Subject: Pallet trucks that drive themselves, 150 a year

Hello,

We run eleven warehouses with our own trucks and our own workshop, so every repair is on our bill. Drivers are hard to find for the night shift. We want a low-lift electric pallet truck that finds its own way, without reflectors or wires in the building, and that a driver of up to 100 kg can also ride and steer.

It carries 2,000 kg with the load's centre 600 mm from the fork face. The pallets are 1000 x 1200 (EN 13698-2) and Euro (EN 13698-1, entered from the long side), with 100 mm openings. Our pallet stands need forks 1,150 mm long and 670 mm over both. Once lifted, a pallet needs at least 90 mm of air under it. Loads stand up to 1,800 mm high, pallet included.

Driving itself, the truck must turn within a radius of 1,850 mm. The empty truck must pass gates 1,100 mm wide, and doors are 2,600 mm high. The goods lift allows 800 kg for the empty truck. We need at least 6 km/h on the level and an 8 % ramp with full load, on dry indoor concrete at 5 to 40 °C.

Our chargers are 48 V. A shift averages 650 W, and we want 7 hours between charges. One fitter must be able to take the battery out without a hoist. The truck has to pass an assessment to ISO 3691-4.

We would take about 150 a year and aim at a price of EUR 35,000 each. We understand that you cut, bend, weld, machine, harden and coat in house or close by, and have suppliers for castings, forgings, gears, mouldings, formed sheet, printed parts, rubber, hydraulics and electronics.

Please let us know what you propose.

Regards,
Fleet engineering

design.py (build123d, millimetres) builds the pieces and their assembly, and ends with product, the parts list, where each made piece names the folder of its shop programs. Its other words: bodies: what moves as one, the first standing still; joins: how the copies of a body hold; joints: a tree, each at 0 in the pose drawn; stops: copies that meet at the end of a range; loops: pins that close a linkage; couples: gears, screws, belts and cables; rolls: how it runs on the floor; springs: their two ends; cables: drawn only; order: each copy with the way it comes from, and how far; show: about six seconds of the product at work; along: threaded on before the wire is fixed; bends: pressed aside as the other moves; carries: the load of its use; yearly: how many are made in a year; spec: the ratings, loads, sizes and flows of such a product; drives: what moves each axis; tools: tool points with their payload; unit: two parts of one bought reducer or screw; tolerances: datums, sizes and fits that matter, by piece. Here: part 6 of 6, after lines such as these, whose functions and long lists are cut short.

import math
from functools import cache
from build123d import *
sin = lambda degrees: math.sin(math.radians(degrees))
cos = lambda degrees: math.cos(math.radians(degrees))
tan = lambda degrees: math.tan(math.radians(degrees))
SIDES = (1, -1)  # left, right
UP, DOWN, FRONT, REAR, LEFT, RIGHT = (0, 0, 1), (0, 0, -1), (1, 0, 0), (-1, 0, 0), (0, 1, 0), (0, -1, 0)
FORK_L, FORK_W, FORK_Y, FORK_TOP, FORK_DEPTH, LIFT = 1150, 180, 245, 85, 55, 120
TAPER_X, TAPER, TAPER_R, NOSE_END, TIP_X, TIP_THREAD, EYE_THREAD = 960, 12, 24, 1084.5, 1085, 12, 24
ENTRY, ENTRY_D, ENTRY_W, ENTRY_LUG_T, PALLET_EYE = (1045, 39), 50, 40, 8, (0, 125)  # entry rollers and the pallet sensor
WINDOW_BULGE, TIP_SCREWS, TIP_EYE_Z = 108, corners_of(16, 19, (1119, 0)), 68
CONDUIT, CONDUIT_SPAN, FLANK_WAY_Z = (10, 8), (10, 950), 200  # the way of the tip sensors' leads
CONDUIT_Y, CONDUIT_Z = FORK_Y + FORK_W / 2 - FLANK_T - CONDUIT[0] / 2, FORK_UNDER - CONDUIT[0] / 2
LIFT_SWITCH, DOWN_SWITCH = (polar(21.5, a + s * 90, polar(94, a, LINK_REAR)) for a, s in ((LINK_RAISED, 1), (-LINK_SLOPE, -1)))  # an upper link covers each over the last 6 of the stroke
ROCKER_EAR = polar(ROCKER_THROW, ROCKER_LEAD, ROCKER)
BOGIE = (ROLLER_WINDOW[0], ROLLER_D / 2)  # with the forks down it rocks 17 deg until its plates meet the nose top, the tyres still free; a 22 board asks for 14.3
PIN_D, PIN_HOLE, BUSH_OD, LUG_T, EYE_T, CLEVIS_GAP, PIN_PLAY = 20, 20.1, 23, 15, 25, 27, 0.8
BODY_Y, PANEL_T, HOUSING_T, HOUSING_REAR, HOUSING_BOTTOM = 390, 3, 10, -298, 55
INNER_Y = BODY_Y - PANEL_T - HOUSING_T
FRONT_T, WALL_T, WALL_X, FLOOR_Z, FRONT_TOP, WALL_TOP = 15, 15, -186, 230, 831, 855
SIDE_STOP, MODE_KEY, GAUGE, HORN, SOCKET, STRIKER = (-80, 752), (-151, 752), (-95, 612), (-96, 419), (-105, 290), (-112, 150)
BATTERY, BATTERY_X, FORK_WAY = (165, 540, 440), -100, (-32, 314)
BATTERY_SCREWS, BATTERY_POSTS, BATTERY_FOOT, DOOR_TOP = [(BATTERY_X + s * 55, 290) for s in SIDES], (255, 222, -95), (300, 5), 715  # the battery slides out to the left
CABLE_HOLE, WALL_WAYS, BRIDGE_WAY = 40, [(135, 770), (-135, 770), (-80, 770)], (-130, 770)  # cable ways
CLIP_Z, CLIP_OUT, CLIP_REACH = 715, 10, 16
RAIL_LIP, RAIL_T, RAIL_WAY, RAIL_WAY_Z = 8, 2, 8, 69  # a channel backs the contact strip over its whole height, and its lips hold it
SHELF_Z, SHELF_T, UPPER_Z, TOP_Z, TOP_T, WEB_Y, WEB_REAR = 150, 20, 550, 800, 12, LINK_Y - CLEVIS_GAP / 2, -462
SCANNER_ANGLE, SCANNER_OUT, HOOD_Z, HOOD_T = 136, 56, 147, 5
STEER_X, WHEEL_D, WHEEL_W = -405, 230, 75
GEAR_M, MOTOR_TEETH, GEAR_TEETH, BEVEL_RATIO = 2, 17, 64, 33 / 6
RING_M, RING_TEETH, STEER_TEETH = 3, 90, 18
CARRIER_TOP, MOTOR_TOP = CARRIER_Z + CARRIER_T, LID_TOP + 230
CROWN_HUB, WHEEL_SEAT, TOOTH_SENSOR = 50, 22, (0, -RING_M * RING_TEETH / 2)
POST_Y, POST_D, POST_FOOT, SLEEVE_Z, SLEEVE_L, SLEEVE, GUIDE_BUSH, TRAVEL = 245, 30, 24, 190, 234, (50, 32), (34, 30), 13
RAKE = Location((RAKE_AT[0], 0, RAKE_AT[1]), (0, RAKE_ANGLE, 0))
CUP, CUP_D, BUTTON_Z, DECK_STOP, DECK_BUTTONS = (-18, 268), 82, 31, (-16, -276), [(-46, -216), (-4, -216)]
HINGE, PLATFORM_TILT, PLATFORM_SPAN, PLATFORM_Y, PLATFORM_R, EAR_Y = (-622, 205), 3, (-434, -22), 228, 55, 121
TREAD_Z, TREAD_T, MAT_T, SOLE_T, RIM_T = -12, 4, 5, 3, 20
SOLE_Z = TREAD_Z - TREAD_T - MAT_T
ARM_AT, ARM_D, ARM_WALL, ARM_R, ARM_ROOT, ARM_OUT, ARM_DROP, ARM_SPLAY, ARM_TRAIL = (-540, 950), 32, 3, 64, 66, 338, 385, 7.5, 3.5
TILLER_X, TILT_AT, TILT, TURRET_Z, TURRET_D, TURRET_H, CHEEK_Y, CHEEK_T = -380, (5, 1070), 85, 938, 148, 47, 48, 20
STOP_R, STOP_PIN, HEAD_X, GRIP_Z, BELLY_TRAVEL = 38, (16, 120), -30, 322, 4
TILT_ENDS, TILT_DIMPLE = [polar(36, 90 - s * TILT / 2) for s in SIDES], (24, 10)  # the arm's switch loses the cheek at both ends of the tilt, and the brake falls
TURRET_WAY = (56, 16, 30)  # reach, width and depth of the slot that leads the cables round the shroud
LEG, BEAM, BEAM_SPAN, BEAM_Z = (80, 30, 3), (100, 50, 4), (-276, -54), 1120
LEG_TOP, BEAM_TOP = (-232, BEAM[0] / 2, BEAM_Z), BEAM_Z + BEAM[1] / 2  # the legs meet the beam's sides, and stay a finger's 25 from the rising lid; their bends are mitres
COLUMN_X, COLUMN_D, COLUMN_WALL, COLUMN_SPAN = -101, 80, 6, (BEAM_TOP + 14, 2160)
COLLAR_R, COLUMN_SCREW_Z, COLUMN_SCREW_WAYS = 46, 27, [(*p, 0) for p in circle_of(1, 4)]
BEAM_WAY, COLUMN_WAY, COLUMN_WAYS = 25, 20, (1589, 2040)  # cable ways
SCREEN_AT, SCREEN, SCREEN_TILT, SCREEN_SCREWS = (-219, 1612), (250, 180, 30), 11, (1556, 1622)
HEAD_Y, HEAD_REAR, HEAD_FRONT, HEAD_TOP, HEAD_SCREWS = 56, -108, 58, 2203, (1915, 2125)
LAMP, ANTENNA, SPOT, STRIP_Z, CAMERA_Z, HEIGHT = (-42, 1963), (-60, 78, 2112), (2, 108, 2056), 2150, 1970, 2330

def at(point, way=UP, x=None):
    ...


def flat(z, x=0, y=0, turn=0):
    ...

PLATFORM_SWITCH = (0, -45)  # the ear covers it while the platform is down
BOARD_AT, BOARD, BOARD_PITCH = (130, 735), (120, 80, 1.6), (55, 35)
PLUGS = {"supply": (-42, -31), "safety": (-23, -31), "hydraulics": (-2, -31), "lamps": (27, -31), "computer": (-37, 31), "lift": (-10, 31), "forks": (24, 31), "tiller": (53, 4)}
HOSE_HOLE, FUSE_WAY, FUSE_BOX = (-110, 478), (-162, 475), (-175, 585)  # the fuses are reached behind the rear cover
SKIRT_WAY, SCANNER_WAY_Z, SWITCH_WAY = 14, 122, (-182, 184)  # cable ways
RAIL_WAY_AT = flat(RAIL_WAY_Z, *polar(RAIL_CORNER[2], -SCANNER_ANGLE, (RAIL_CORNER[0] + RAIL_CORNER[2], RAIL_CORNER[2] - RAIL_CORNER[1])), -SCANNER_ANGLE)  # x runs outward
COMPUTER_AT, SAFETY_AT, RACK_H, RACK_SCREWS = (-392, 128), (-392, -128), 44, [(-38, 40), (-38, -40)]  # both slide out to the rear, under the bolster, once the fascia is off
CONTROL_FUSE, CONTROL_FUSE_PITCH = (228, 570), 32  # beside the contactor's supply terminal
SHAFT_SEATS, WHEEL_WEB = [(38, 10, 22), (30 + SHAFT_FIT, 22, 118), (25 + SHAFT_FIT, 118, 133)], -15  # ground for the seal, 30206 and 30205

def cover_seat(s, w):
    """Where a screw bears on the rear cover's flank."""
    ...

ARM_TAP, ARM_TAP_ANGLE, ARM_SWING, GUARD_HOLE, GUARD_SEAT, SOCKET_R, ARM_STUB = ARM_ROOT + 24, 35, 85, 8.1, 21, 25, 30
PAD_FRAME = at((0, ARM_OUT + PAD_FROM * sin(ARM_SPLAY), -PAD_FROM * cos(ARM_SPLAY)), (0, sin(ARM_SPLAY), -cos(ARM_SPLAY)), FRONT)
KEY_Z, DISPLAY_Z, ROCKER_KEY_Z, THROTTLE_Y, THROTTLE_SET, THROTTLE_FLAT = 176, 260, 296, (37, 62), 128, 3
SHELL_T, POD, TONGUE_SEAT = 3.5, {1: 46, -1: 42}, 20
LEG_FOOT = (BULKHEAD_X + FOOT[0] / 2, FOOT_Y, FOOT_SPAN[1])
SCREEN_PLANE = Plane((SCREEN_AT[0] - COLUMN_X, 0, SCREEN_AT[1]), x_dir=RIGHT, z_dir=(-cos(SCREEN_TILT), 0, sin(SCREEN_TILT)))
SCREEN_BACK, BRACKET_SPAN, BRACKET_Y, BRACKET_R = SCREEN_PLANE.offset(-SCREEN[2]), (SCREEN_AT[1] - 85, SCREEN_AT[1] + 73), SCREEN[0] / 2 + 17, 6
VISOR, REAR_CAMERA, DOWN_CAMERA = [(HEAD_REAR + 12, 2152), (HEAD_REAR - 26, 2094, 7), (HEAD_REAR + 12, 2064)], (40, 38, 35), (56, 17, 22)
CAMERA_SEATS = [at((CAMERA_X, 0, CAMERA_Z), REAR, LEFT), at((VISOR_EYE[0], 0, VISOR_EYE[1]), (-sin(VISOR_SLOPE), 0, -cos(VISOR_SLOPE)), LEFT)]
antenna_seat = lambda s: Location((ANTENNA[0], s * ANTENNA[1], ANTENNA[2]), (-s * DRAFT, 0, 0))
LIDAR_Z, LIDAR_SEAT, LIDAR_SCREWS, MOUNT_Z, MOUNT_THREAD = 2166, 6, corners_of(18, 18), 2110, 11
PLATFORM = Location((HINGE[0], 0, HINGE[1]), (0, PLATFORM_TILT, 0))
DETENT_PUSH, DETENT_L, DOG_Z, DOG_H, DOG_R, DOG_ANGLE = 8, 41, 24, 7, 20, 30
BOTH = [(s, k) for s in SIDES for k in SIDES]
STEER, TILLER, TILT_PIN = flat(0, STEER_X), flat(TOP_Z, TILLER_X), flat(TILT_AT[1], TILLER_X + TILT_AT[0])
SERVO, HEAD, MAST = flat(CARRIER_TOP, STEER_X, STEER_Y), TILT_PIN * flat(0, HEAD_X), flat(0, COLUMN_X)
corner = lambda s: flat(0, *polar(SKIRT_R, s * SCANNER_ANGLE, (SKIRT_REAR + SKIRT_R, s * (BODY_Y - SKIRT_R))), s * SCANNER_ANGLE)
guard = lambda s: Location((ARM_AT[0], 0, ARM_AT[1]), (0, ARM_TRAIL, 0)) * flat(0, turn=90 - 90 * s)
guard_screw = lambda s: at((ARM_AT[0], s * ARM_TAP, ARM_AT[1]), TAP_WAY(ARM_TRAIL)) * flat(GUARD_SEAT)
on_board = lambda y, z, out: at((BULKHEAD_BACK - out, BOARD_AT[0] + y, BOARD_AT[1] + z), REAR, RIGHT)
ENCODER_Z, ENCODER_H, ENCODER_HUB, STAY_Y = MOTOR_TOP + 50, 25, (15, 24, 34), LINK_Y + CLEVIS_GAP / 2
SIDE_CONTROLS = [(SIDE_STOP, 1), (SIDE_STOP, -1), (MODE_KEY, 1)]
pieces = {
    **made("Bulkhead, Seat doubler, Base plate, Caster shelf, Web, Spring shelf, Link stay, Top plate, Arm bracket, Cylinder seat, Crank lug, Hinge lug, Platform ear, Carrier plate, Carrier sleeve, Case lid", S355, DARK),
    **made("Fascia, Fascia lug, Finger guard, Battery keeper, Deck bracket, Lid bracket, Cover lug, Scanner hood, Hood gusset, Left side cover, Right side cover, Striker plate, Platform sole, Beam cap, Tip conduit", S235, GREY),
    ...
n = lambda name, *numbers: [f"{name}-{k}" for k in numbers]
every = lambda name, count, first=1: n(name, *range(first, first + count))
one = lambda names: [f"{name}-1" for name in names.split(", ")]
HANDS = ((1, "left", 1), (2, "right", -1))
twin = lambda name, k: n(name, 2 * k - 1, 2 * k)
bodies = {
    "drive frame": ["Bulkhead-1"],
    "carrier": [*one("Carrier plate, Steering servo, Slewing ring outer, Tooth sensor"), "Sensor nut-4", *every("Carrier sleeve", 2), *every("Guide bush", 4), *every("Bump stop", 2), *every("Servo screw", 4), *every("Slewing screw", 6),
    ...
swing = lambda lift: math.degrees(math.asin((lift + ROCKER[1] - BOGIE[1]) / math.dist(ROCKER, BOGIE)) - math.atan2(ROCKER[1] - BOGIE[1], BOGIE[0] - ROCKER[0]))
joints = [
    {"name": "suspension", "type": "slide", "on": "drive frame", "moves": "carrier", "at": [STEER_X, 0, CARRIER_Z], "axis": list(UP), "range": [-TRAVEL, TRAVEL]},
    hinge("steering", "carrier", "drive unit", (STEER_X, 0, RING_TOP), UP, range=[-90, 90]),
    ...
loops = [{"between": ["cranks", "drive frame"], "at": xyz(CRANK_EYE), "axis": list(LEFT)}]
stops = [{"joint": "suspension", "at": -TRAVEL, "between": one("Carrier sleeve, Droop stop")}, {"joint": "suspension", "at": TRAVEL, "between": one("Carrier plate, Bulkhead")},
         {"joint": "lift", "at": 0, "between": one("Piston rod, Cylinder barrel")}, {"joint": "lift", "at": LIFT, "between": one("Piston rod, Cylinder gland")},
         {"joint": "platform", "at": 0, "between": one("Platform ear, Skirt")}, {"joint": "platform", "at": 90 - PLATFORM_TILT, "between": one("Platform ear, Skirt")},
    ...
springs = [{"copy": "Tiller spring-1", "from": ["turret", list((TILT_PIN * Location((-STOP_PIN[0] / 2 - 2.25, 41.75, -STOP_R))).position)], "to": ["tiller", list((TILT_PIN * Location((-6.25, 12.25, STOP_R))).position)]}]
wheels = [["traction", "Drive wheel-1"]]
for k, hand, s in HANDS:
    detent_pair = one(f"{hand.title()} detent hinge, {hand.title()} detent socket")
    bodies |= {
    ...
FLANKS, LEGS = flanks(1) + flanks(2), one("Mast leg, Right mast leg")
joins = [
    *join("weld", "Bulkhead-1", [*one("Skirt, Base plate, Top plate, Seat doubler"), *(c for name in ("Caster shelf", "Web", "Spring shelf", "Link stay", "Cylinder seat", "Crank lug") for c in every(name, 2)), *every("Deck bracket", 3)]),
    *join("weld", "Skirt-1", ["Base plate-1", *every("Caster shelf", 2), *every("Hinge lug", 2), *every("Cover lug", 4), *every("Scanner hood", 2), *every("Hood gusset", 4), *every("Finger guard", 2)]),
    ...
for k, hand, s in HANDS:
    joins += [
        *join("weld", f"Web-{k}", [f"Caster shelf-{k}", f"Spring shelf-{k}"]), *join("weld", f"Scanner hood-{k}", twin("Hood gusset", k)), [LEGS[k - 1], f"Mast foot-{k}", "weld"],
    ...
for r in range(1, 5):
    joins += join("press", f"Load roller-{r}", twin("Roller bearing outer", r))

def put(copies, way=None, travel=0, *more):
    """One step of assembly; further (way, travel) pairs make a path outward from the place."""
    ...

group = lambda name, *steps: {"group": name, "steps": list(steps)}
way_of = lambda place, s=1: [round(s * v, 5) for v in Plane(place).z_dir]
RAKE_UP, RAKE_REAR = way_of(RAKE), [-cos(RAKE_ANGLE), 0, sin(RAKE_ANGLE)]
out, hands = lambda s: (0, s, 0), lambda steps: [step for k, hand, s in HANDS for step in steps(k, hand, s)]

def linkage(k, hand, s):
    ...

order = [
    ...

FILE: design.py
    group("drive unit", put("Gear case-1"), put("Crown shim-1", LEFT, 170), put("Bearing shim-3", UP, 170), put(one("Wheel bearing cone, Wheel bearing cup"), LEFT, 170), put("Shaft seal-1", RIGHT, 90), put("Wheel shaft-1", RIGHT, 200), put("Crown key-1", FRONT, 10, LEFT, 120),
          put("@bevel shaft", UP, 170), put("Bearing shim-2", UP, 70), put("Pinion retainer-1", UP, 70), put(every("Retainer screw", 3), UP, 80), put("First wheel-1", UP, 60), put("First wheel circlip-1", UP, 30),
          put("Crown wheel-1", LEFT, 150), put("Cap bearing cone-1", LEFT, 70), put("Shaft washer-1", LEFT, 50), put("Shaft screw-1", LEFT, 70), put("@case cap", LEFT, 70), put("Plug washer-1", LEFT, 40),
          put([*every("Cap screw", 6), "Oil plug-1"], LEFT, 70), put(every("Case dowel", 2), UP, 30), put("Case lid-1", UP, 40), put(every("Case screw", 6), UP, 50), put("Plug washer-2", UP, 30), put("Breather plug-1", UP, 40), put("Ring gear-1", UP, 30),
          put(one("Slewing ring inner, Slewing ring outer"), UP, 30), put([*every("Ring screw", 5), "Steering stop-1"], UP, 120), put("Steering stop screw-1", UP, 150),
          put("@traction motor", UP, 170), put(every("Motor screw", 4), UP, 330), put(one("Brake, Brake disc"), UP, 90),
          put(every("Brake screw", 3), UP, 100), put(one("Traction encoder, Traction encoder hub"), UP, 50), put(every("Encoder screw", 2), UP, 60), put("Hub set screw-1", REAR, 120),
          put("Drive wheel-1", RIGHT, 200), put(every("Wheel bolt", 5), RIGHT, 160)),
    put("@drive unit", DOWN, 700), put("Slewing screw-1", UP, 40, FRONT, 120), put(n("Slewing screw", 2, 6), UP, 245, REAR, 300), put(n("Slewing screw", 3, 4, 5), UP, 60, REAR, 300),
    *(put(name, UP, 70, REAR, 300) for name in ("Tooth sensor-1", "Sensor nut-4")),
    put("Power pack-1", REAR, 300), put(every("Pack screw", 2), FRONT, 120), put("Control panel-1", FRONT, 120), put(every("Panel screw", 4), FRONT, 120),
    put(one("Traction controller, Steering controller, Main contactor, Control fuse"), FRONT, 120), put([*every("Unit screw", 8), *every("Control fuse screw", 2)], FRONT, 120),
    group("piston", put("Piston rod-1"), put("Guide ring-1", UP, 220), put("Piston seal-1", DOWN, 30)),
    group("cylinder", put("Cylinder barrel-1"), put("@piston", UP, 190), put("Cylinder gland-1", UP, 100), put("Rod wiper-1", UP, 80), put("Hose elbow-1", RIGHT, 30)),
    put("@cylinder", FRONT, 120), put("Cylinder pin-1", LEFT, 100, FRONT, 100), put("Circlip-9", RIGHT, 30, FRONT, 100),
    *hands(lambda k, hand, s: [group(f"{hand} link", put(f"Upper link-{k}"), put(n("Pivot bush", 4 + k, 6 + k), LEFT, 40)), put(f"@{hand} link", FRONT, 280), put(f"Pivot pin-{6 + k}", out(s), 220), put(f"Circlip-{6 + k}", out(-s), 10, REAR, 300)]),
    *hands(lambda k, hand, s: [put(f"{name}-{k}", (cos(SCANNER_ANGLE), s * sin(SCANNER_ANGLE), 0), 200) for name in ("Skirt grommet", "Safety scanner")]), put("Skirt grommet-3", REAR, 150),
    put(every("Scanner screw", 4), UP, 850), put("Bumper strip-1", DOWN, 100),
    group("platform", put("Platform rim-1"), put("Platform sole-1", UP, 30), put(every("Platform ear", 2), way_of(PLATFORM * at((0, 0, 0), FRONT)), 260), put(every("Platform bush", 2), LEFT, 30, UP, 60), 
          *(put(name, way_of(PLATFORM * at((0, 0, 0), REAR)), 450) for name in one("Presence mat, Tread"))),
    put("@platform", REAR, 200), put("Hinge rod-1", LEFT, 650), put("Circlip-11", RIGHT, 350), put("Circlip-13", LEFT, 350), *(put(name, RIGHT, 40, UP, 60, RIGHT, 330) for name in ("Proximity switch-2", "Sensor nut-2")),
    *hands(lambda k, hand, s: [put(f"Ball stud-{k}", out(-s), 14, UP, 60, REAR, 500), put(f"Ball stud-{2 + k}", out(-s), 14, REAR, 600), put(f"Gas spring-{k}", out(-s), 14, UP, 45, REAR, 500),
                               put(one(f"{hand.title()} detent hinge, {hand.title()} detent socket"), out(s), 500), put(every("Detent screw", 4, 4 * k - 3), out(s), 500)]),
    group("deck", put("Deck-1"), put("Cup-1", RAKE_UP, 110), put([*one("Deck stop button, Deck stop button head")], RAKE_UP, 90), put(every("Deck button", 2), RAKE_UP, 90), put(every("Panel nut", 3, 4), way_of(RAKE, -1), 70)),
    put("@deck", RAKE_UP, 170), *(put(every(name, 3), RAKE_UP, 130) for name in ("Deck washer", "Deck screw")), put("Bolster-1", REAR, 200),
    put(one("Computer, Safety controller"), REAR, 300), put(every("Computer screw", 4), DOWN, 25, REAR, 300), put("Fascia-1", LEFT, 700), put(every("Fascia screw", 2), REAR, 300),
    put("Rear cover-1", RAKE_REAR, 700), *(put(f"Rear cover {name}-{j + 1}", way_of(RAKE * cover_seat(s, 0)), 130) for j, (s, _) in enumerate(BOTH) for name in ("washer", "screw")),
    *hands(lambda k, hand, s: [group(f"{hand} guard arm", put(f"Guard tube-{k}"), put(f"Pad shell-{k}", way_of(guard(s) * PAD_FRAME * at((0, 0, 0), RIGHT)), 50),
                                     put(f"Pad cushion-{k}", way_of(guard(s) * PAD_FRAME * at((0, 0, 0), LEFT)), 40)), put(f"@{hand} guard arm", out(s), 450), put(f"Guard screw-{k}", way_of(guard_screw(s)), 500)]),
    group("turret", put("Turret-1"), put(every("Tiller cheek", 2), UP, 30)), put("@turret", UP, 80), put(every("Turret screw", 4), UP, 220), put("Tilt stop-1", LEFT, 200),
    group("tiller arm", put("Tiller arm-1"), put("Tiller hub-1", LEFT, 80), put("Pivot bush-9", LEFT, 40), put("Pivot bush-10", RIGHT, 40), put("Stop dowel-4", LEFT, 70),
          put("Tilt switch-1", LEFT, 110), put("Sensor nut-6", LEFT, 60), put("Tiller spring-1", LEFT, 60)),
    put("@tiller arm", UP, 130), put("Tilt pin-1", LEFT, 200), put("Circlip-12", RIGHT, 60), put("Tiller shroud-1", UP, 300), put("Shroud screw-1", REAR, 80),
    group("throttle", put(one("Throttle sensor, Throttle shaft")), put("Throttle-1", LEFT, 50), put("Throttle-2", RIGHT, 50), put(one("Belly switch, Belly switch plunger"), UP, 30)),
    group("tiller head rear", put("Tiller head rear-1"), put(one("Lift key, Tiller display, Horn button"), REAR, 30)),
    group("tiller head", put("Tiller head front-1"), put("@throttle", REAR, 80), put("@tiller head rear", REAR, 80), put(every("Shell screw", 6), FRONT, 70), put("Belly button-1", UP, 60), put("Belly screw-1", FRONT, 80)),
    put("@tiller head", UP, 150), *(put(every(name, 2), FRONT, 80) for name in ("Tiller head washer", "Tiller head screw")),
    group("mast frame", put("Mast beam-1"), put("Beam cap-1", REAR, 30), put("Beam cap-2", FRONT, 30), put(LEGS[0], LEFT, 40), put(LEGS[1], RIGHT, 40), put(every("Mast foot", 2), DOWN, 40)),
    put("@mast frame", FRONT, 200), put(every("Mast bolt", 4), FRONT, 280), put("Beam grommet-1", UP, 30, FRONT, 150),
    group("column", put("Column collar-1"), put("Column-1", UP, 50), *(put(f"Column screw-{j + 1}", [round(v) for v in way], 40) for j, way in enumerate(COLUMN_SCREW_WAYS)), put(every("Column grommet", 2), REAR, 30)),
    put("@column", UP, 30, FRONT, 150), put(every("Collar screw", 4), DOWN, 90, FRONT, 150),
    group("screen bracket", put("Screen bracket-1"), put("Screen plate-1", REAR, 60), put("Screen shelf-1", DOWN, 20), put("Screen shelf-2", UP, 20)), put("@screen bracket", REAR, 600), put(every("Saddle screw", 2), REAR, 600), put(one("Monitor, Monitor glass"), list(SCREEN_PLANE.z_dir), 600), put(every("Monitor screw", 4), list(-SCREEN_PLANE.z_dir), 200),
    group("lidar", put("Lidar mount-1"), put(one("Navigation lidar, Lidar window"), UP, 30), put(every("Lidar screw", 4), DOWN, 80)), put("@lidar", UP, 100),
    *hands(lambda k, hand, s: [group(f"{hand} sensor shell", put(f"{hand.title()} sensor shell-1"), put(f"Warning lamp-{k}", out(s), 90), put(f"Lamp nut-{k}", out(-s), 70), put(f"Antenna-{k}", way_of(antenna_seat(s)), 130),
                                     put(f"Antenna nut-{k}", way_of(antenna_seat(s), -1), 10, out(-s), 100), put(f"Spot lamp-{k}", out(s), 60), put(twin("Spot washer", k), out(-s), 80), put(twin("Spot screw", k), out(-s), 80)),
                               put(f"@{hand} sensor shell", out(s), 150), *(put(twin(name, k), out(s), 120) for name in ("Head sleeve", "Head washer", "Head screw"))]),
    put("Obstacle camera-1", REAR, 60), put("Downward camera-1", way_of(CAMERA_SEATS[1]), 60), put("Light strip-1", FRONT, 70), put(every("Head cover", 2), REAR, 60), put(every("Head cover screw", 4), REAR, 60),
    *hands(linkage),
    *hands(lambda k, hand, s: [group(f"{hand} tip", put(f"Fork tip-{k}"), put(twin("Entry lug", k), REAR, 30), put(f"Tip sensor-{k}", REAR, 130), put(f"Tip sensor nut-{k}", REAR, 80),
                                     put(f"Entry roller-{k}", DOWN, 60), put(f"Pivot pin-{8 + k}", out(s), 130), put(f"Circlip-{13 + k}", out(-s), 60))]),
    group("load frame", put("Front wall-1"), put(FLANKS, DOWN, 250), put("Battery floor-1", REAR, 220), put("Rear wall-1", REAR, 30), put("Housing bridge-1", UP, 160), put("Left housing side-1", LEFT, 30), put("Right housing side-1", RIGHT, 30),
          put(every("Battery keeper", 2), UP, 650), put(every("Fork top", 2), UP, 800), put(every("Nose top", 2), UP, 800), put([*every("Link lug", 4), *every("Cylinder lug", 2)], REAR, 150),
          put(every("Tip conduit", 2), DOWN, 100), put(every("Lid bracket", 2), UP, 80), put(every("Frame grommet", 3, 12), FRONT, 25, UP, 150), put("Frame grommet-15", LEFT, 25, UP, 150), put("Floor grommet-1", UP, 650),
          *hands(lambda k, hand, s: [put(f"Flank grommet-{k}", out(-s), 25, DOWN, 250)]), *(put(every(name, 2), REAR, 150) for name in ("Cable clip", "Clip screw")),
          *(put(f"Axle bush-{j + 1}", out(-k), 20, DOWN, 150) for j, (s, k) in enumerate(BOTH)),
          *hands(lambda k, hand, s: [put(f"@{hand} tip", FRONT, 150), put(f"@{hand} linkage", DOWN, 250), put(f"Rocker pin-{k}", out(s), 260)]), put(every("Tip screw", 8), UP, 850),
          *(put(f"Keeper screw-{j + 1}", out(k), 60, DOWN, 100) for j, (s, k) in enumerate(BOTH)), put("Pallet sensor-1", REAR, 250), put("Sensor nut-5", REAR, 250),
          put(one("Main fuse, Charge fuse, Charge contactor, Battery socket"), REAR, 60, UP, 200), put(every("Unit screw", 8, 15), REAR, 70, UP, 200),
          put("Cross axle-1", LEFT, 750), put(every("Cross pin", 2), REAR, 300), put("Horn-1", LEFT, 120, UP, 520), put(every("Horn screw", 2), LEFT, 120, UP, 520)),
    put("@load frame", FRONT, 400),
    *hands(lambda k, hand, s: [put(n("Pivot pin", 2 + k, 4 + k), out(s), 320), put(f"Circlip-{2 + k}", out(-s), 12, DOWN, 220), put(f"Circlip-{4 + k}", out(-s), 8, DOWN, 620)]),
    put("Cylinder pin-2", LEFT, 550), put("Circlip-10", RIGHT, 500), put("Battery-1", LEFT, 800), put(every("Battery screw", 2), UP, 40, LEFT, 200), put("Battery plug-1", LEFT, 35, REAR, 40, UP, 150),
    group("left side", put("Left side cover-1"), put(one("Side stop button, Side stop button head"), LEFT, 60), put("Mode key switch-1", LEFT, 60), put(n("Panel nut", 1, 3), RIGHT, 60),
          put("Charge socket-1", LEFT, 90), put(every("Socket screw", 2), LEFT, 60), put(every("Socket nut", 2), RIGHT, 80)),
    group("right side", put("Right side cover-1"), put(["Side stop button-2", "Side stop button head-2"], RIGHT, 60), put("Panel nut-2", LEFT, 60)),
    *hands(lambda k, hand, s: [put(f"@{hand} side", out(s), 160), put(every("Side cover screw", 3, 3 * k - 2), out(s), 120)]),
    put("Striker plate-1", LEFT, 170), put("Striker screw-1", LEFT, 120), put("Battery gauge-1", RIGHT, 140), put(every("Gauge screw", 2), RIGHT, 120),
    put("Battery lid-1", RAKE_UP, 40, FRONT, 250), *(put(every(name, 2), RAKE_UP, 40, FRONT, 250) for name in ("Lid washer", "Lid screw")),
]


def cable(d, colour, *route):
    """A cable laid from corner to corner with bends of 3.3 diameters. A name in the route is the body that carries the corners after it, a number their radius."""
    corners, through, radius = [], [], 3.3 * d
    for item in route:
        if isinstance(item, str):
            body = item
        elif isinstance(item, int):
            radius = item
        else:
            corners.append((body, radius, Vector(item)))
    ways = [(b - a).normalized() for (*_, a), (*_, b) in zip(corners, corners[1:])]
    for (body, radius, spot), before, after in zip(corners, [None, *ways], [*ways, None]):
        setback = radius * tan(before.get_angle(after) / 2) if before and after else 0
        through += [[body, [round(v, 1) for v in spot + way * (s * setback)], [round(v, 3) for v in way]] for way, s in ((before, -1), (after, 1)) if way]
    return {"d": d, "finish": f"{colour} rubber", "through": through}


# They are tied beside each grommet, and sleeved in the mast's legs; ties, sleeves and plugs are left out
DRIVE, LOAD = "drive frame", "load frame"
mirror_y = lambda s, spots: [(x, s * y, z) for x, y, z in spots]
on_mast = lambda x, y, z: (COLUMN_X + x, y, z)
in_head = lambda x, y, z: tuple((HEAD * flat(z, x, y)).position)
on_deck = lambda spot, w: tuple((RAKE * flat(w, *spot)).position)
plug = lambda name: [tuple(on_board(-PLUGS[name][0], PLUGS[name][1], out).position) for out in (8 + BOARD[2] + 2, 42)]
to_motor = lambda y, a=0, b=0: [(-235, y, 540), (-228, y, 475 + b), (-275, a - 215, 475 + b), (-365, a - 212, 475 + b), (-470, y + 15, 485), (-470, y + 25, 590), (-518, y + 70, 690)]  # slack for the steering
POST_Z, LOOP_X, RACK_Z = FLOOR_Z + WALL_T + BATTERY[2] + 22, WALL_X - WALL_T - CLIP_OUT, TOP_Z + RACK_H + 3
through_clip = lambda s: [*mirror_y(s, [(-130, 135, 778), (LOOP_X, 135, 778), (LOOP_X, 135, 690)]), DRIVE]  # a loop for the lift hangs from each clip
into_housing = [(-285, -60, 762), (-255, -75, 680), (-222, -80, 690), LOAD, (-222, *WALL_WAYS[2]), (BRIDGE_WAY[0], *WALL_WAYS[2])]  # slack for the lift
down_to_bulkhead = [(-400, -135, RACK_Z), (-400, -200, 851), (-345, -215, 825), (-345, -215, 772), (-335, -120, 765), (-335, -60, 762)]
over_lift = [DRIVE, *down_to_bulkhead, *into_housing]
board_over_lift = lambda name: [DRIVE, *plug(name), (-350, 40, 762), (-288, 40, 762), (-288, -70, 745), *into_housing[1:]]
to_side = lambda spot, s: [(BRIDGE_WAY[0], s * 250, 770), (spot[0], s * 315, spot[1]), (spot[0], s * (BODY_Y - 40), spot[1])]
down_side = lambda s: mirror_y(s, [(-468, 188, 720), (-468, 188, 480), (-530, 225, 230), (-530, 225, 128)])
to_scanner = lambda s, y: [tuple((corner(s) * flat(SCANNER_WAY_Z, x, y)).position) for x in (-30, 12, SCANNER_OUT - 26)]
from_safety = [(-425, -128, RACK_Z), (-452, -150, 853), (-445, -215, 840), (STEER_X, -POST_Y, 825), (STEER_X, -POST_Y, 770), (-445, -190, 765)]
under_floor = [(FORK_WAY[0], -FORK_WAY[1], 770), (FORK_WAY[0], -FORK_WAY[1], FLANK_WAY_Z)]
up_fork = lambda s: [*(under_floor + [(FORK_WAY[0], FORK_WAY[1], FLANK_WAY_Z)] if s > 0 else under_floor[:1]),
                     *mirror_y(s, [(FORK_WAY[0], CONDUIT_Y - 2, CONDUIT_Z), (0, CONDUIT_Y, CONDUIT_Z), (960, CONDUIT_Y, CONDUIT_Z), (1025, 285, 72), (1045, FORK_Y, 70), (TIP_X - 14, FORK_Y, TIP_EYE_Z)])]
up_mast = lambda s: [*mirror_y(s, [(LEG_FOOT[0], 200, 715), LEG_FOOT, LEG_TOP, (LEG_TOP[0], 12, BEAM_Z)]), on_mast(0, 0, BEAM_Z)]
from_board = [*plug("lamps"), (-350, 215, 700), (-285, 215, 700), *up_mast(1)]
from_switch = [(-385, -250, 620), (-385, -225, 620), (-440, -200, 660), (-470, -190, 720), (-440, -120, 765), (-340, -60, 762), (-280, -60, 762), (-275, -150, 705), *up_mast(-1)]
into_head = [on_mast(0, 0, COLUMN_WAYS[1]), on_mast(-68, 0, COLUMN_WAYS[1])]
to_fuse_box = lambda y, b, z: [(-245, y, 475 + b), (-338, y, 475 + b), (-330, 185, z), (-330, FUSE_BOX[0] + 30, z)]
from_fuse_box = lambda y, b: [(-335, y - 15, 547), (-345, y, FUSE_WAY[1] + b), (-262, y, FUSE_WAY[1] + b), (-262, y + 10, 534)]
on_tilt = lambda x, y, z: tuple((TILT_PIN * flat(z, x, y)).position)
up_tiller = lambda a, y: [(-430, a, 745), (TILLER_X, a, 749), "turret", (TILLER_X, a, 962), (TILLER_X + TURRET_WAY[0], a, 962), (TILLER_X + TURRET_WAY[0], a, 1005), on_tilt(62, y, -25), "tiller", on_tilt(20, y, 12), on_tilt(-8, y, 38)]  # slack for the tilt
behind_camera = lambda k, depth: tuple((MAST * CAMERA_SEATS[k] * flat(-depth)).position)
on_platform = lambda x, y, z: tuple((PLATFORM * flat(z, x, y)).position)

# Rails:  48 V from the battery, on 25 mm2 through the battery plug, the 160 A fuse beside it and the main contactor to the traction controller (52 A rated, 160 A peak), and on 25 mm2 a phase to the motor.
#         The fuse box feeds the pump (35 A, fused 50, 6 mm2) and the steering controller (10 A, 25 A peak, fused 30, 2.5 mm2) on 25 mm2 from behind the contactor.
#         From before it, through the 15 A control fuse beside that terminal and on 2.5 mm2, it feeds the converter (7 A, fused 10) and, through the mode key, the traction controller's key input (fused 5),
#         which precharges both controllers before it closes the contactor. With the key out only the converter's standby is left on the battery.
#         Charging, 100 A on two leads of 25 mm2: socket, charge contactor, 125 A fuse, battery plug. The charger's own 12 V and pilot go from the socket straight to the battery's board,
#         which wakes on them with the key off or the pack flat, and closes both contactors from that 12 V.
#         24 V from the converter, 12.5 A, switched on by the mode key: the interface board fuses it at 7.5 A, and again at 4 A (computer, network switch, monitor, lidar, cameras),
#         3 A (safety controller and what it feeds), 2 A (lamps, horn) and 0.5 A (sensors, tiller).
#         Safe 24 V, 1.3 A, from a relay output of the safety controller back to the board: the only supply of the lowering valve and the pump relay.
# Drivers: traction motor, brake, encoder and main contactor on the traction controller; steering servo and its encoder on the steering controller; pump relay, lowering valve, horn and lamps on the interface board.
# Braking: unladen, the motor and the brake's first stage are each held to 1.8 kN at the wheel, one at a time; with a rider the fork rollers lift at 2.05 kN. The second stage falls 1.2 s later, at a standstill,
#          or at once when the pressure sensor reports over 500 kg. The speed falls with the steering angle, so that no turn asks for more than 1.3 m/s2.
# Inputs: on the safety controller, three stop buttons, deck buttons, mode key, bumper, two scanners, platform switch, presence mat, both guard switches, tilt switch, belly switch, charging pilot,
#         the traction encoder's second channel and the ring gear's tooth sensor. A scanner, the bumper or an interlock stops the truck and takes the torque off both controllers; over 6 km/h needs the mat loaded and both guards up.
#         Automatic driving needs the platform switch's break output, which is off while the platform is down or the lead is cut.
#         A stop button also opens safe 24 V and the main contactor's coil, and by its second contact the battery's own contactor.
#         On the interface board, lift switch, down switch, pressure sensor, tip sensors and pallet sensor; tiller board, tiller angle sensor, battery and gauge on CAN; lidar, cameras and monitor on Ethernet.
cables = [
    *(cable(10, colour, LOAD, (BATTERY_X, y, POST_Z), (BATTERY_X, y, z), (-45, y, z)) for colour, y, z in zip(("red", "black"), BATTERY_POSTS, (812, 790))),  # battery to its plug
    cable(10, "red", LOAD, (-33, 148, 811), (-33, 113, 811)),  # plug to main fuse
    cable(10, "red", LOAD, (-51, 55, 801), (-90, 55, 801), *through_clip(1), (LOOP_X, 135, 570), (LOOP_X - 10, 201, 570), (LOOP_X - 10, 201, 735), (-270, 258, 735), (-262, 242, 612), (-262, 205, 612)),  # main fuse to contactor
    cable(10, "red", DRIVE, (-234, 180, 622), (-234, 180, 690), (-289, 75, 712), (-289, -70, 712), (-232, -156, 695), (-232, -156, 645)),  # contactor to traction controller
    cable(10, "black", LOAD, (-45, 165, 790), (-85, 165, 790), (-112, 110, 748), (-124, 30, 762), (-124, -60, 762), *through_clip(-1), 47, (LOOP_X, -135, 525), (LOOP_X - 5, -230, 525), (-240, -230, 650)),  # plug to traction controller
    cable(10, "red", LOAD, (-70, BODY_Y - 60, SOCKET[1]), (-70, 290, SOCKET[1]), (-70, 290, 600), (-50, 285, 680), (-50, 285, 720)),  # charging socket to charge contactor
    cable(10, "red", LOAD, (-33, 217, 745), (-33, 173, 745)),  # charge contactor to charge fuse
    cable(10, "red", LOAD, (-51, 105, 740), (-90, 105, 740), (-90, 105, 807), (-51, 105, 807)),  # charge fuse to the plug's side of the main fuse
    cable(10, "black", LOAD, (-137, BODY_Y - 60, SOCKET[1]), (-137, 290, SOCKET[1]), (-137, 290, 735), (-128, 190, 735), (-85, 190, 790), (-45, 190, 790)),  # charging socket to plug
    cable(4, "yellow", *over_lift, (BRIDGE_WAY[0], 250, 770), (-120, 305, 740), (-120, 305, SOCKET[1]), (-120, BODY_Y - 60, SOCKET[1])),  # charging pilot
    cable(3, "grey", LOAD, (BATTERY_X - 6, -95, POST_Z), (BATTERY_X - 6, -95, 750), (-136, -40, 762), (-136, 40, 762), (-115, 275, 750), (-71, 275, 745)),  # charge contactor's coil
    cable(5, "violet", LOAD, (BATTERY_X + 6, -95, POST_Z), (BATTERY_X + 6, -95, 750), (-126, -40, 778), (-126, 250, 778), (-84, 305, 730), (-84, 305, SOCKET[1]), (-84, BODY_Y - 60, SOCKET[1])),  # the charger's 12 V and pilot, to the battery
    cable(10, "red", DRIVE, (-234, 180, 575), (-228, 180, 520), *to_fuse_box(209, -7, 600)),  # contactor to fuse box
    cable(4, "red", DRIVE, (-252, 205, 586), (-252, CONTROL_FUSE[0], 586), (-271, CONTROL_FUSE[0], 586)),  # main fuse's side of the contactor to control fuse
    cable(4, "red", DRIVE, (-271, CONTROL_FUSE[0], 554), (-245, CONTROL_FUSE[0], 554), *to_fuse_box(222, 7, 610)),  # control fuse to fuse box
    cable(7, "black", DRIVE, *from_fuse_box(-157, -4)),  # negative
    cable(4, "red", DRIVE, *from_fuse_box(-166, 5)[:2], (-226, -166, FUSE_WAY[1] + 5), (-226, -90, 540), *into_housing[2:], *to_side(MODE_KEY, 1)),  # fuse box to mode key
    cable(4, "red", DRIVE, (-235, -160, 640), (-228, -110, 650), *into_housing[2:], *to_side(MODE_KEY, 1)),  # key input, from the mode key
    cable(7, "black", DRIVE, (-241.5, 106, 545), (-241.5, 112, 490), *to_fuse_box(221, -7, 588)),  # steering supply, two cores
    cable(5, "yellow", DRIVE, (-234, -154, 630), (-228, -90, 670), (-291, -60, 738), (-291, 60, 738), (-242, 100, 690), (-242, 100, 640)),  # steering CAN, precharge and torque off
    *(cable(10, "orange", DRIVE, *to_motor(y - 160, y * 0.6, b), (-485, y, 690), "drive unit", (-485, y, 600), (-485, y, 541)) for y, b in ((-11, -4), (0, 5), (11, -4))),  # traction motor, three phases
    cable(6, "black", DRIVE, (-234, -152, 560), *to_motor(-140, 9, 8)[1:], (-450, 0, 680), "drive unit", (-450, 0, 635), (-450, 0, 596)),  # brake, both coils
    cable(4, "yellow", DRIVE, *from_safety, (-494, -170, 740), (-504, -48, 700), (-450, -12, 676), "drive unit", (-450, -12, 635), (-450, -12, 596)),  # bypass of its delay
    cable(5, "green", DRIVE, (-234.5, -168, 560), *to_motor(-180, -9, 8)[1:], (-424, 0, 675), "drive unit", (-424, 0, 645), (-424, 0, ENCODER_Z + ENCODER_H)),  # traction encoder
    cable(5, "yellow", DRIVE, *from_safety, (-490, -170, 740), (-500, -40, 700), (-424, -10, 672), "drive unit", (-424, -10, 645), (-424, -10, ENCODER_Z + ENCODER_H)),  # its second channel
    cable(4, "yellow", DRIVE, *from_safety, *down_side(-1)[:1], (-460, -180, 520), (STEER_X, TOOTH_SENSOR[1] - 5, 510), "carrier", (STEER_X, TOOTH_SENSOR[1], 460), (STEER_X, TOOTH_SENSOR[1], CARRIER_TOP + 14)),  # tooth sensor
    cable(9, "orange", DRIVE, (-240, 94, 545), (-240, 94, 490), (-245, 215, 480), (-340, 212, 480), (-340, 200, 690), "carrier", (-405, 162, 700), (-405, 162, 641)),  # steering servo and encoder
    cable(11, "black", DRIVE, (-352, -180, 570), (-392, -180, 570), (-392, -130, 615), (-392, -130, 655)),  # pump motor, two cores
    cable(6, "black", DRIVE, (-330, FUSE_BOX[0] + 30, 618), (-330, 200, 618), (-385, 205, 615), (-385, 241, 615)),  # converter supply, two cores
    cable(4, "yellow", DRIVE, (-235, -160, 620), (-233, -100, 660), (-290, -60, 726), (-290, 60, 726), (-237, 172, 680), (-237, 172, 620)),  # contactor coil, from the traction controller
    cable(4, "yellow", DRIVE, (-425, -130, RACK_Z), (-458, -105, 850), (-458, 105, 858), (-410, 205, 858), (-345, 215, 850), (-345, 215, 700), (-275, 215, 700), (-237, 188, 660), (-237, 188, 600)),  # its return, through the safety controller
    cable(4, "grey", DRIVE, (-400, 241, 620), (-400, 210, 620), (-445, 195, 680), (-470, 100, 752), (-470, -100, 752), (-440, -120, 765), (-340, -60, 762), *into_housing, *to_side(MODE_KEY, 1)),  # converter on
    cable(5, "black", DRIVE, (-360, 241, 620), (-360, 170, 635), *plug("supply")[::-1]),  # 24 V to the board
    cable(4, "grey", DRIVE, *plug("hydraulics"), (-425, 70, 710), (-475, -60, 710), (-475, -120, 710), (-457, -120, 710)),  # lowering valve and pump relay
    cable(4, "grey", DRIVE, *plug("lift"), (-425, 70, 720), (-472, -60, 674), (-472, -120, 674), (-452, -120, 674)),  # pressure sensor
    cable(4, "grey", DRIVE, *plug("lift"), (LIFT_SWITCH[0], 240, LIFT_SWITCH[1]), (LIFT_SWITCH[0], WEB_Y - 31.5, LIFT_SWITCH[1])),  # lift switch
    cable(4, "grey", DRIVE, *plug("lift"), (-470, 200, 690), (-474, 250, 590), (-474, 305, 590), (-385, 358, 585), (DOWN_SWITCH[0], STAY_Y + 48, DOWN_SWITCH[1]), (DOWN_SWITCH[0], STAY_Y + 31.5, DOWN_SWITCH[1])),  # down switch
    cable(6, "violet", DRIVE, *plug("computer"), (-345, 215, 765), (-345, 215, RACK_Z), (-365, 135, RACK_Z)),  # computer, 24 V and CAN
    cable(6, "violet", DRIVE, *from_safety, (-480, 100, 750), (-420, 153, 704), *plug("safety")[::-1]),  # safety controller, 24 V, CAN and safe 24 V
    cable(6, "green", DRIVE, (-410, 135, RACK_Z), (-410, 200, 855), (STEER_X, POST_Y, 825), (STEER_X, POST_Y, 765), (-480, 120, 765), (-480, -190, 700), (-410, -215, 615), (-410, -250, 615)),  # Ethernet and 24 V to the switch
    cable(6, "yellow", DRIVE, (-370, -135, RACK_Z), (-370, -200, 851), (-345, -215, 825), (-345, -215, 772), (-335, -120, 768), (-335, -60, 768), (-270, -60, 768), (-232, -150, 690), (-234, -160, 600)),  # torque off and CAN
    cable(4, "grey", DRIVE, *plug("tiller"), (-380, 60, 772), (-380, 27, 772)),  # tiller angle sensor
    cable(6, "black", DRIVE, *plug("tiller"), (-430, 75, 745), *up_tiller(3, -22), in_head(0, -15, 105), in_head(0, -15, 270), in_head(0, -10, GRIP_Z - 13)),  # tiller board
    cable(3, "black", DRIVE, *from_safety, (-470, -60, 748), *up_tiller(-2, -28), in_head(-6, -19, 105), in_head(-6, -19, 285), in_head(-26, -8, GRIP_Z - 8), in_head(-26, -8, GRIP_Z + 18), in_head(-12, -8, GRIP_Z + 18)),  # belly switch
    cable(3, "black", DRIVE, *from_safety, (-470, -60, 748), *up_tiller(-5, 36)[:-2], on_tilt(38, 36, 12), on_tilt(TILT_ENDS[0][0], 36, TILT_ENDS[0][1]), on_tilt(TILT_ENDS[0][0], LUG_T / 2 + 14, TILT_ENDS[0][1])),  # tilt switch
    *(cable(2, "grey", "tiller", in_head(-14, 0, GRIP_Z), in_head(-24, 0, GRIP_Z), in_head(-24, 0, z), in_head(-POD[-1], 0, z)) for z in (KEY_Z, DISPLAY_Z, ROCKER_KEY_Z)),  # horn switch, display, lift key
    *(cable(4, "yellow", DRIVE, on_deck(p, BUTTON_Z - 40), on_deck(p, BUTTON_Z - 66), (-420, -202, 822), (-424, -200, 868), (-392, -132, 868), (-392, -132, TOP_Z + RACK_H)) for p in (DECK_STOP, *DECK_BUTTONS)),  # deck stop button and deck buttons
    *(cable(5, "black", DRIVE, *from_safety, *[(-480, 100, 750)] * (s > 0), *down_side(s), *to_scanner(s, 0)) for s in SIDES),  # scanners
    cable(3, "black", DRIVE, *from_safety, *down_side(-1), *to_scanner(-1, 0)[:2], tuple((corner(-1) * flat(RAIL_WAY_Z, 18)).position), *(tuple((RAIL_WAY_AT * flat(0, x)).position) for x in (-20, RAIL_T))),  # bumper
    cable(4, "black", DRIVE, *from_safety, *down_side(-1)[:3], (-545, *SWITCH_WAY), (-605, *SWITCH_WAY), (HINGE[0], -185, HINGE[1] + PLATFORM_SWITCH[1]), (HINGE[0], -160.5, HINGE[1] + PLATFORM_SWITCH[1])),  # platform switch
    cable(3, "black", DRIVE, *from_safety, *down_side(-1)[:3], (-545, *SWITCH_WAY), (-602, *SWITCH_WAY), (-612, -205, 195), "platform", on_platform(-10, -170, SOLE_Z + MAT_T / 2), on_platform(-25, -170, SOLE_Z + MAT_T / 2)),  # presence mat
    *(cable(3, "yellow", DRIVE, *from_safety, (-525, s * 14.7, 770), (-525, s * 14.7, ARM_AT[1] - 74)) for s in SIDES),  # guard switches
    *(cable(4, "yellow", *over_lift, *to_side(spot, s)) for spot, s in SIDE_CONTROLS),  # side stop buttons and mode key
    cable(5, "violet", *over_lift, (BATTERY_X, -95, 755), (BATTERY_X, -95, POST_Z)),  # battery, CAN and stop loop
    cable(4, "violet", *over_lift, (GAUGE[0] - 30, -320, 720), (GAUGE[0], -325, GAUGE[1]), (GAUGE[0], 35 - BODY_Y, GAUGE[1])),  # gauge
    cable(4, "grey", *board_over_lift("lamps"), (HORN[0] - 40, -310, 720), (HORN[0], -312, HORN[1]), (HORN[0], 40 - INNER_Y, HORN[1])),  # horn
    *(cable(4, "grey", *board_over_lift("forks"), (BRIDGE_WAY[0], -200, 770), *up_fork(s)) for s in SIDES),  # tip sensors
    cable(4, "grey", *board_over_lift("forks"), (BRIDGE_WAY[0], -200, 770), *under_floor, (FORK_WAY[0], -60, FLANK_WAY_Z), (-47, 0, 170), (-47, *PALLET_EYE), (-FRONT_T - 17, *PALLET_EYE)),  # pallet sensor
    cable(10, "black", DRIVE, (-344, -120, 639), (-344, -115, 478), (-276, -115, 478), (-270, -115, 408), "barrel", (-250, -49, 408), (-250, -49, 495)),  # hydraulic hose, 250 bar

    cable(5, "green", DRIVE, *from_switch, on_mast(0, 0, COLUMN_WAYS[0]), on_mast(SCREEN_BACK.origin.X + (COLUMN_WAYS[0] - SCREEN_BACK.origin.Z) * tan(SCREEN_TILT), 0, COLUMN_WAYS[0])),  # monitor
    cable(5, "green", DRIVE, *from_switch, on_mast(0, 0, 1300), on_mast(0, 0, LIDAR_Z)),  # lidar
    cable(4, "green", DRIVE, *from_switch, *into_head, behind_camera(0, REAR_CAMERA[2] + 16), behind_camera(0, REAR_CAMERA[2])),  # obstacle camera
    cable(4, "green", DRIVE, *from_switch, *into_head, on_mast(-70, 0, 2115), behind_camera(1, DOWN_CAMERA[2] + 18), behind_camera(1, DOWN_CAMERA[2])),  # downward camera
    *(cable(3, "black", DRIVE, *from_switch, *into_head, on_mast(-62, s * 30, ANTENNA[2] - 20), on_mast(ANTENNA[0], s * 50, ANTENNA[2] - 20), on_mast(ANTENNA[0], s * ANTENNA[1], ANTENNA[2] - 23), on_mast(ANTENNA[0], s * ANTENNA[1], ANTENNA[2] - 12)) for s in SIDES),  # antennas
    *(cable(4, "grey", DRIVE, *from_board, *into_head, on_mast(-60, s * 22, LAMP[1]), on_mast(LAMP[0], s * (HEAD_Y - 11), LAMP[1])) for s in SIDES),  # warning lamps
    *(cable(4, "grey", DRIVE, *from_board, *into_head, on_mast(-45, s * 44, SPOT[2] - 16), on_mast(SPOT[0], s * 42.5, SPOT[2] - 16), on_mast(SPOT[0], s * (SPOT[1] - 22), SPOT[2] - 16)) for s in SIDES),  # line lamps
    cable(2, "grey", DRIVE, *from_board, *into_head, on_mast(-50, 25, STRIP_Z), on_mast(-15, 47, STRIP_Z), on_mast(28, 40, STRIP_Z), on_mast(46, 0, STRIP_Z), on_mast(HEAD_FRONT, 0, STRIP_Z)),  # light strip
]

level = lambda lift: {"lift": lift, **{f"{hand} bogie": -round(swing(lift), 1) for _, hand, _ in HANDS}}  # the floor keeps the bogies level
guards = lambda pushed, angle: {f"{hand} guard arm.{way}": value for _, hand, s in HANDS for way, value in (("slide", -s * pushed), ("turn", angle))}
lifting = lambda heights: [{"move": level(h), "seconds": 0.25, "steady": True} for h in heights]
product = {
    "name": "Autonomous rider pallet truck, 2,000 kg", "yearly": 150, "pieces": pieces, "bodies": bodies, "joins": joins, "joints": joints, "stops": stops, "loops": loops, "springs": springs, "cables": cables, "order": order,
    "bends": [[f"Bump stop-{k}", f"Spring shelf-{k}"] for k, _, _ in HANDS],
    "couples": [{"follows": "steering pinion", "drive": "steering", "ratio": -RING_TEETH / STEER_TEETH, "between": one("Steering pinion, Ring gear")},
                {"follows": "bevel shaft", "drive": "traction", "ratio": -BEVEL_RATIO, "between": one("Bevel pinion, Crown wheel"), "unit": True},
                {"follows": "traction rotor", "drive": "bevel shaft", "ratio": -GEAR_TEETH / MOTOR_TEETH, "between": one("Motor pinion, First wheel")}],
    "drives": [{"joint": "traction", "by": one("Traction motor stator, Traction motor rotor"), "rated": 154, "peak": 460, "speed": 1000, "brake": True},
               {"joint": "steering", "by": one("Steering servo, Steering servo output"), "rated": 220, "peak": 440, "speed": 70},
               {"joint": "lift", "by": one("Cylinder barrel, Piston rod"), "rated": 25000, "peak": 27300, "speed": 30, "brake": True}],  # 105 bar, and 115 at the relief valve; its brake is the check valve
    "tools": [{"on": f"Fork top-{k}", "at": [600, s * FORK_Y, FORK_TOP], "payload_kg": 1000} for k, _, s in HANDS],
    "carries": [{"on": every("Fork top", 2), "newtons": 19620}, {"on": ["Tread-1"], "newtons": 1000}],
    "rolls": {"along": list(FRONT), "wheels": wheels, "driven_by": "traction"},
    "spec": {"size": [2170, 960, 2330], "grams": 722000, "volts": 48, "watts": 650, "run_hours": 7, "loads": [{"in": "Cylinder barrel-1", "bar": 160}]},
    "tolerances": {"Wheel shaft": {"features": [{"at": [0, d / 2, (a + b) / 2], "size": "js6", "ra": 0.4} for d, a, b in SHAFT_SEATS]},
                   **{name: {"features": [{"at": [PIN_D / 2, 0, 20], "size": "h5"}]} for name in ("Rocker pin", "Ear pin")},
                   "Rocker arm": {"features": [{"at": [*p, 0], "size": "H6"} for p in (ROCKER_EAR, BOGIE)]}},
    "show": [{"move": {"platform": 90 - PLATFORM_TILT, "traction": 360}, "seconds": 1.2}, *lifting((25, 50, 75, 100, LIFT)), {"move": {"traction": 0}, "seconds": 1}, *lifting((100, 75, 50, 25, 0)),
             {"move": guards(DETENT_PUSH, 0), "seconds": 0.2}, {"move": {"platform": 0, **guards(DETENT_PUSH, ARM_SWING)}, "seconds": 0.8}, {"move": guards(0, ARM_SWING), "seconds": 0.2},
             {"move": {"steering": 60, "tiller swivel": 60, "tiller tilt": 50}, "seconds": 1}, {"move": {"steering": 0, "tiller swivel": 0, "tiller tilt": 0, **guards(DETENT_PUSH, ARM_SWING)}, "seconds": 0.8},
             {"move": guards(DETENT_PUSH, 0), "seconds": 0.6}, {"move": guards(0, 0), "seconds": 0.2}],
}
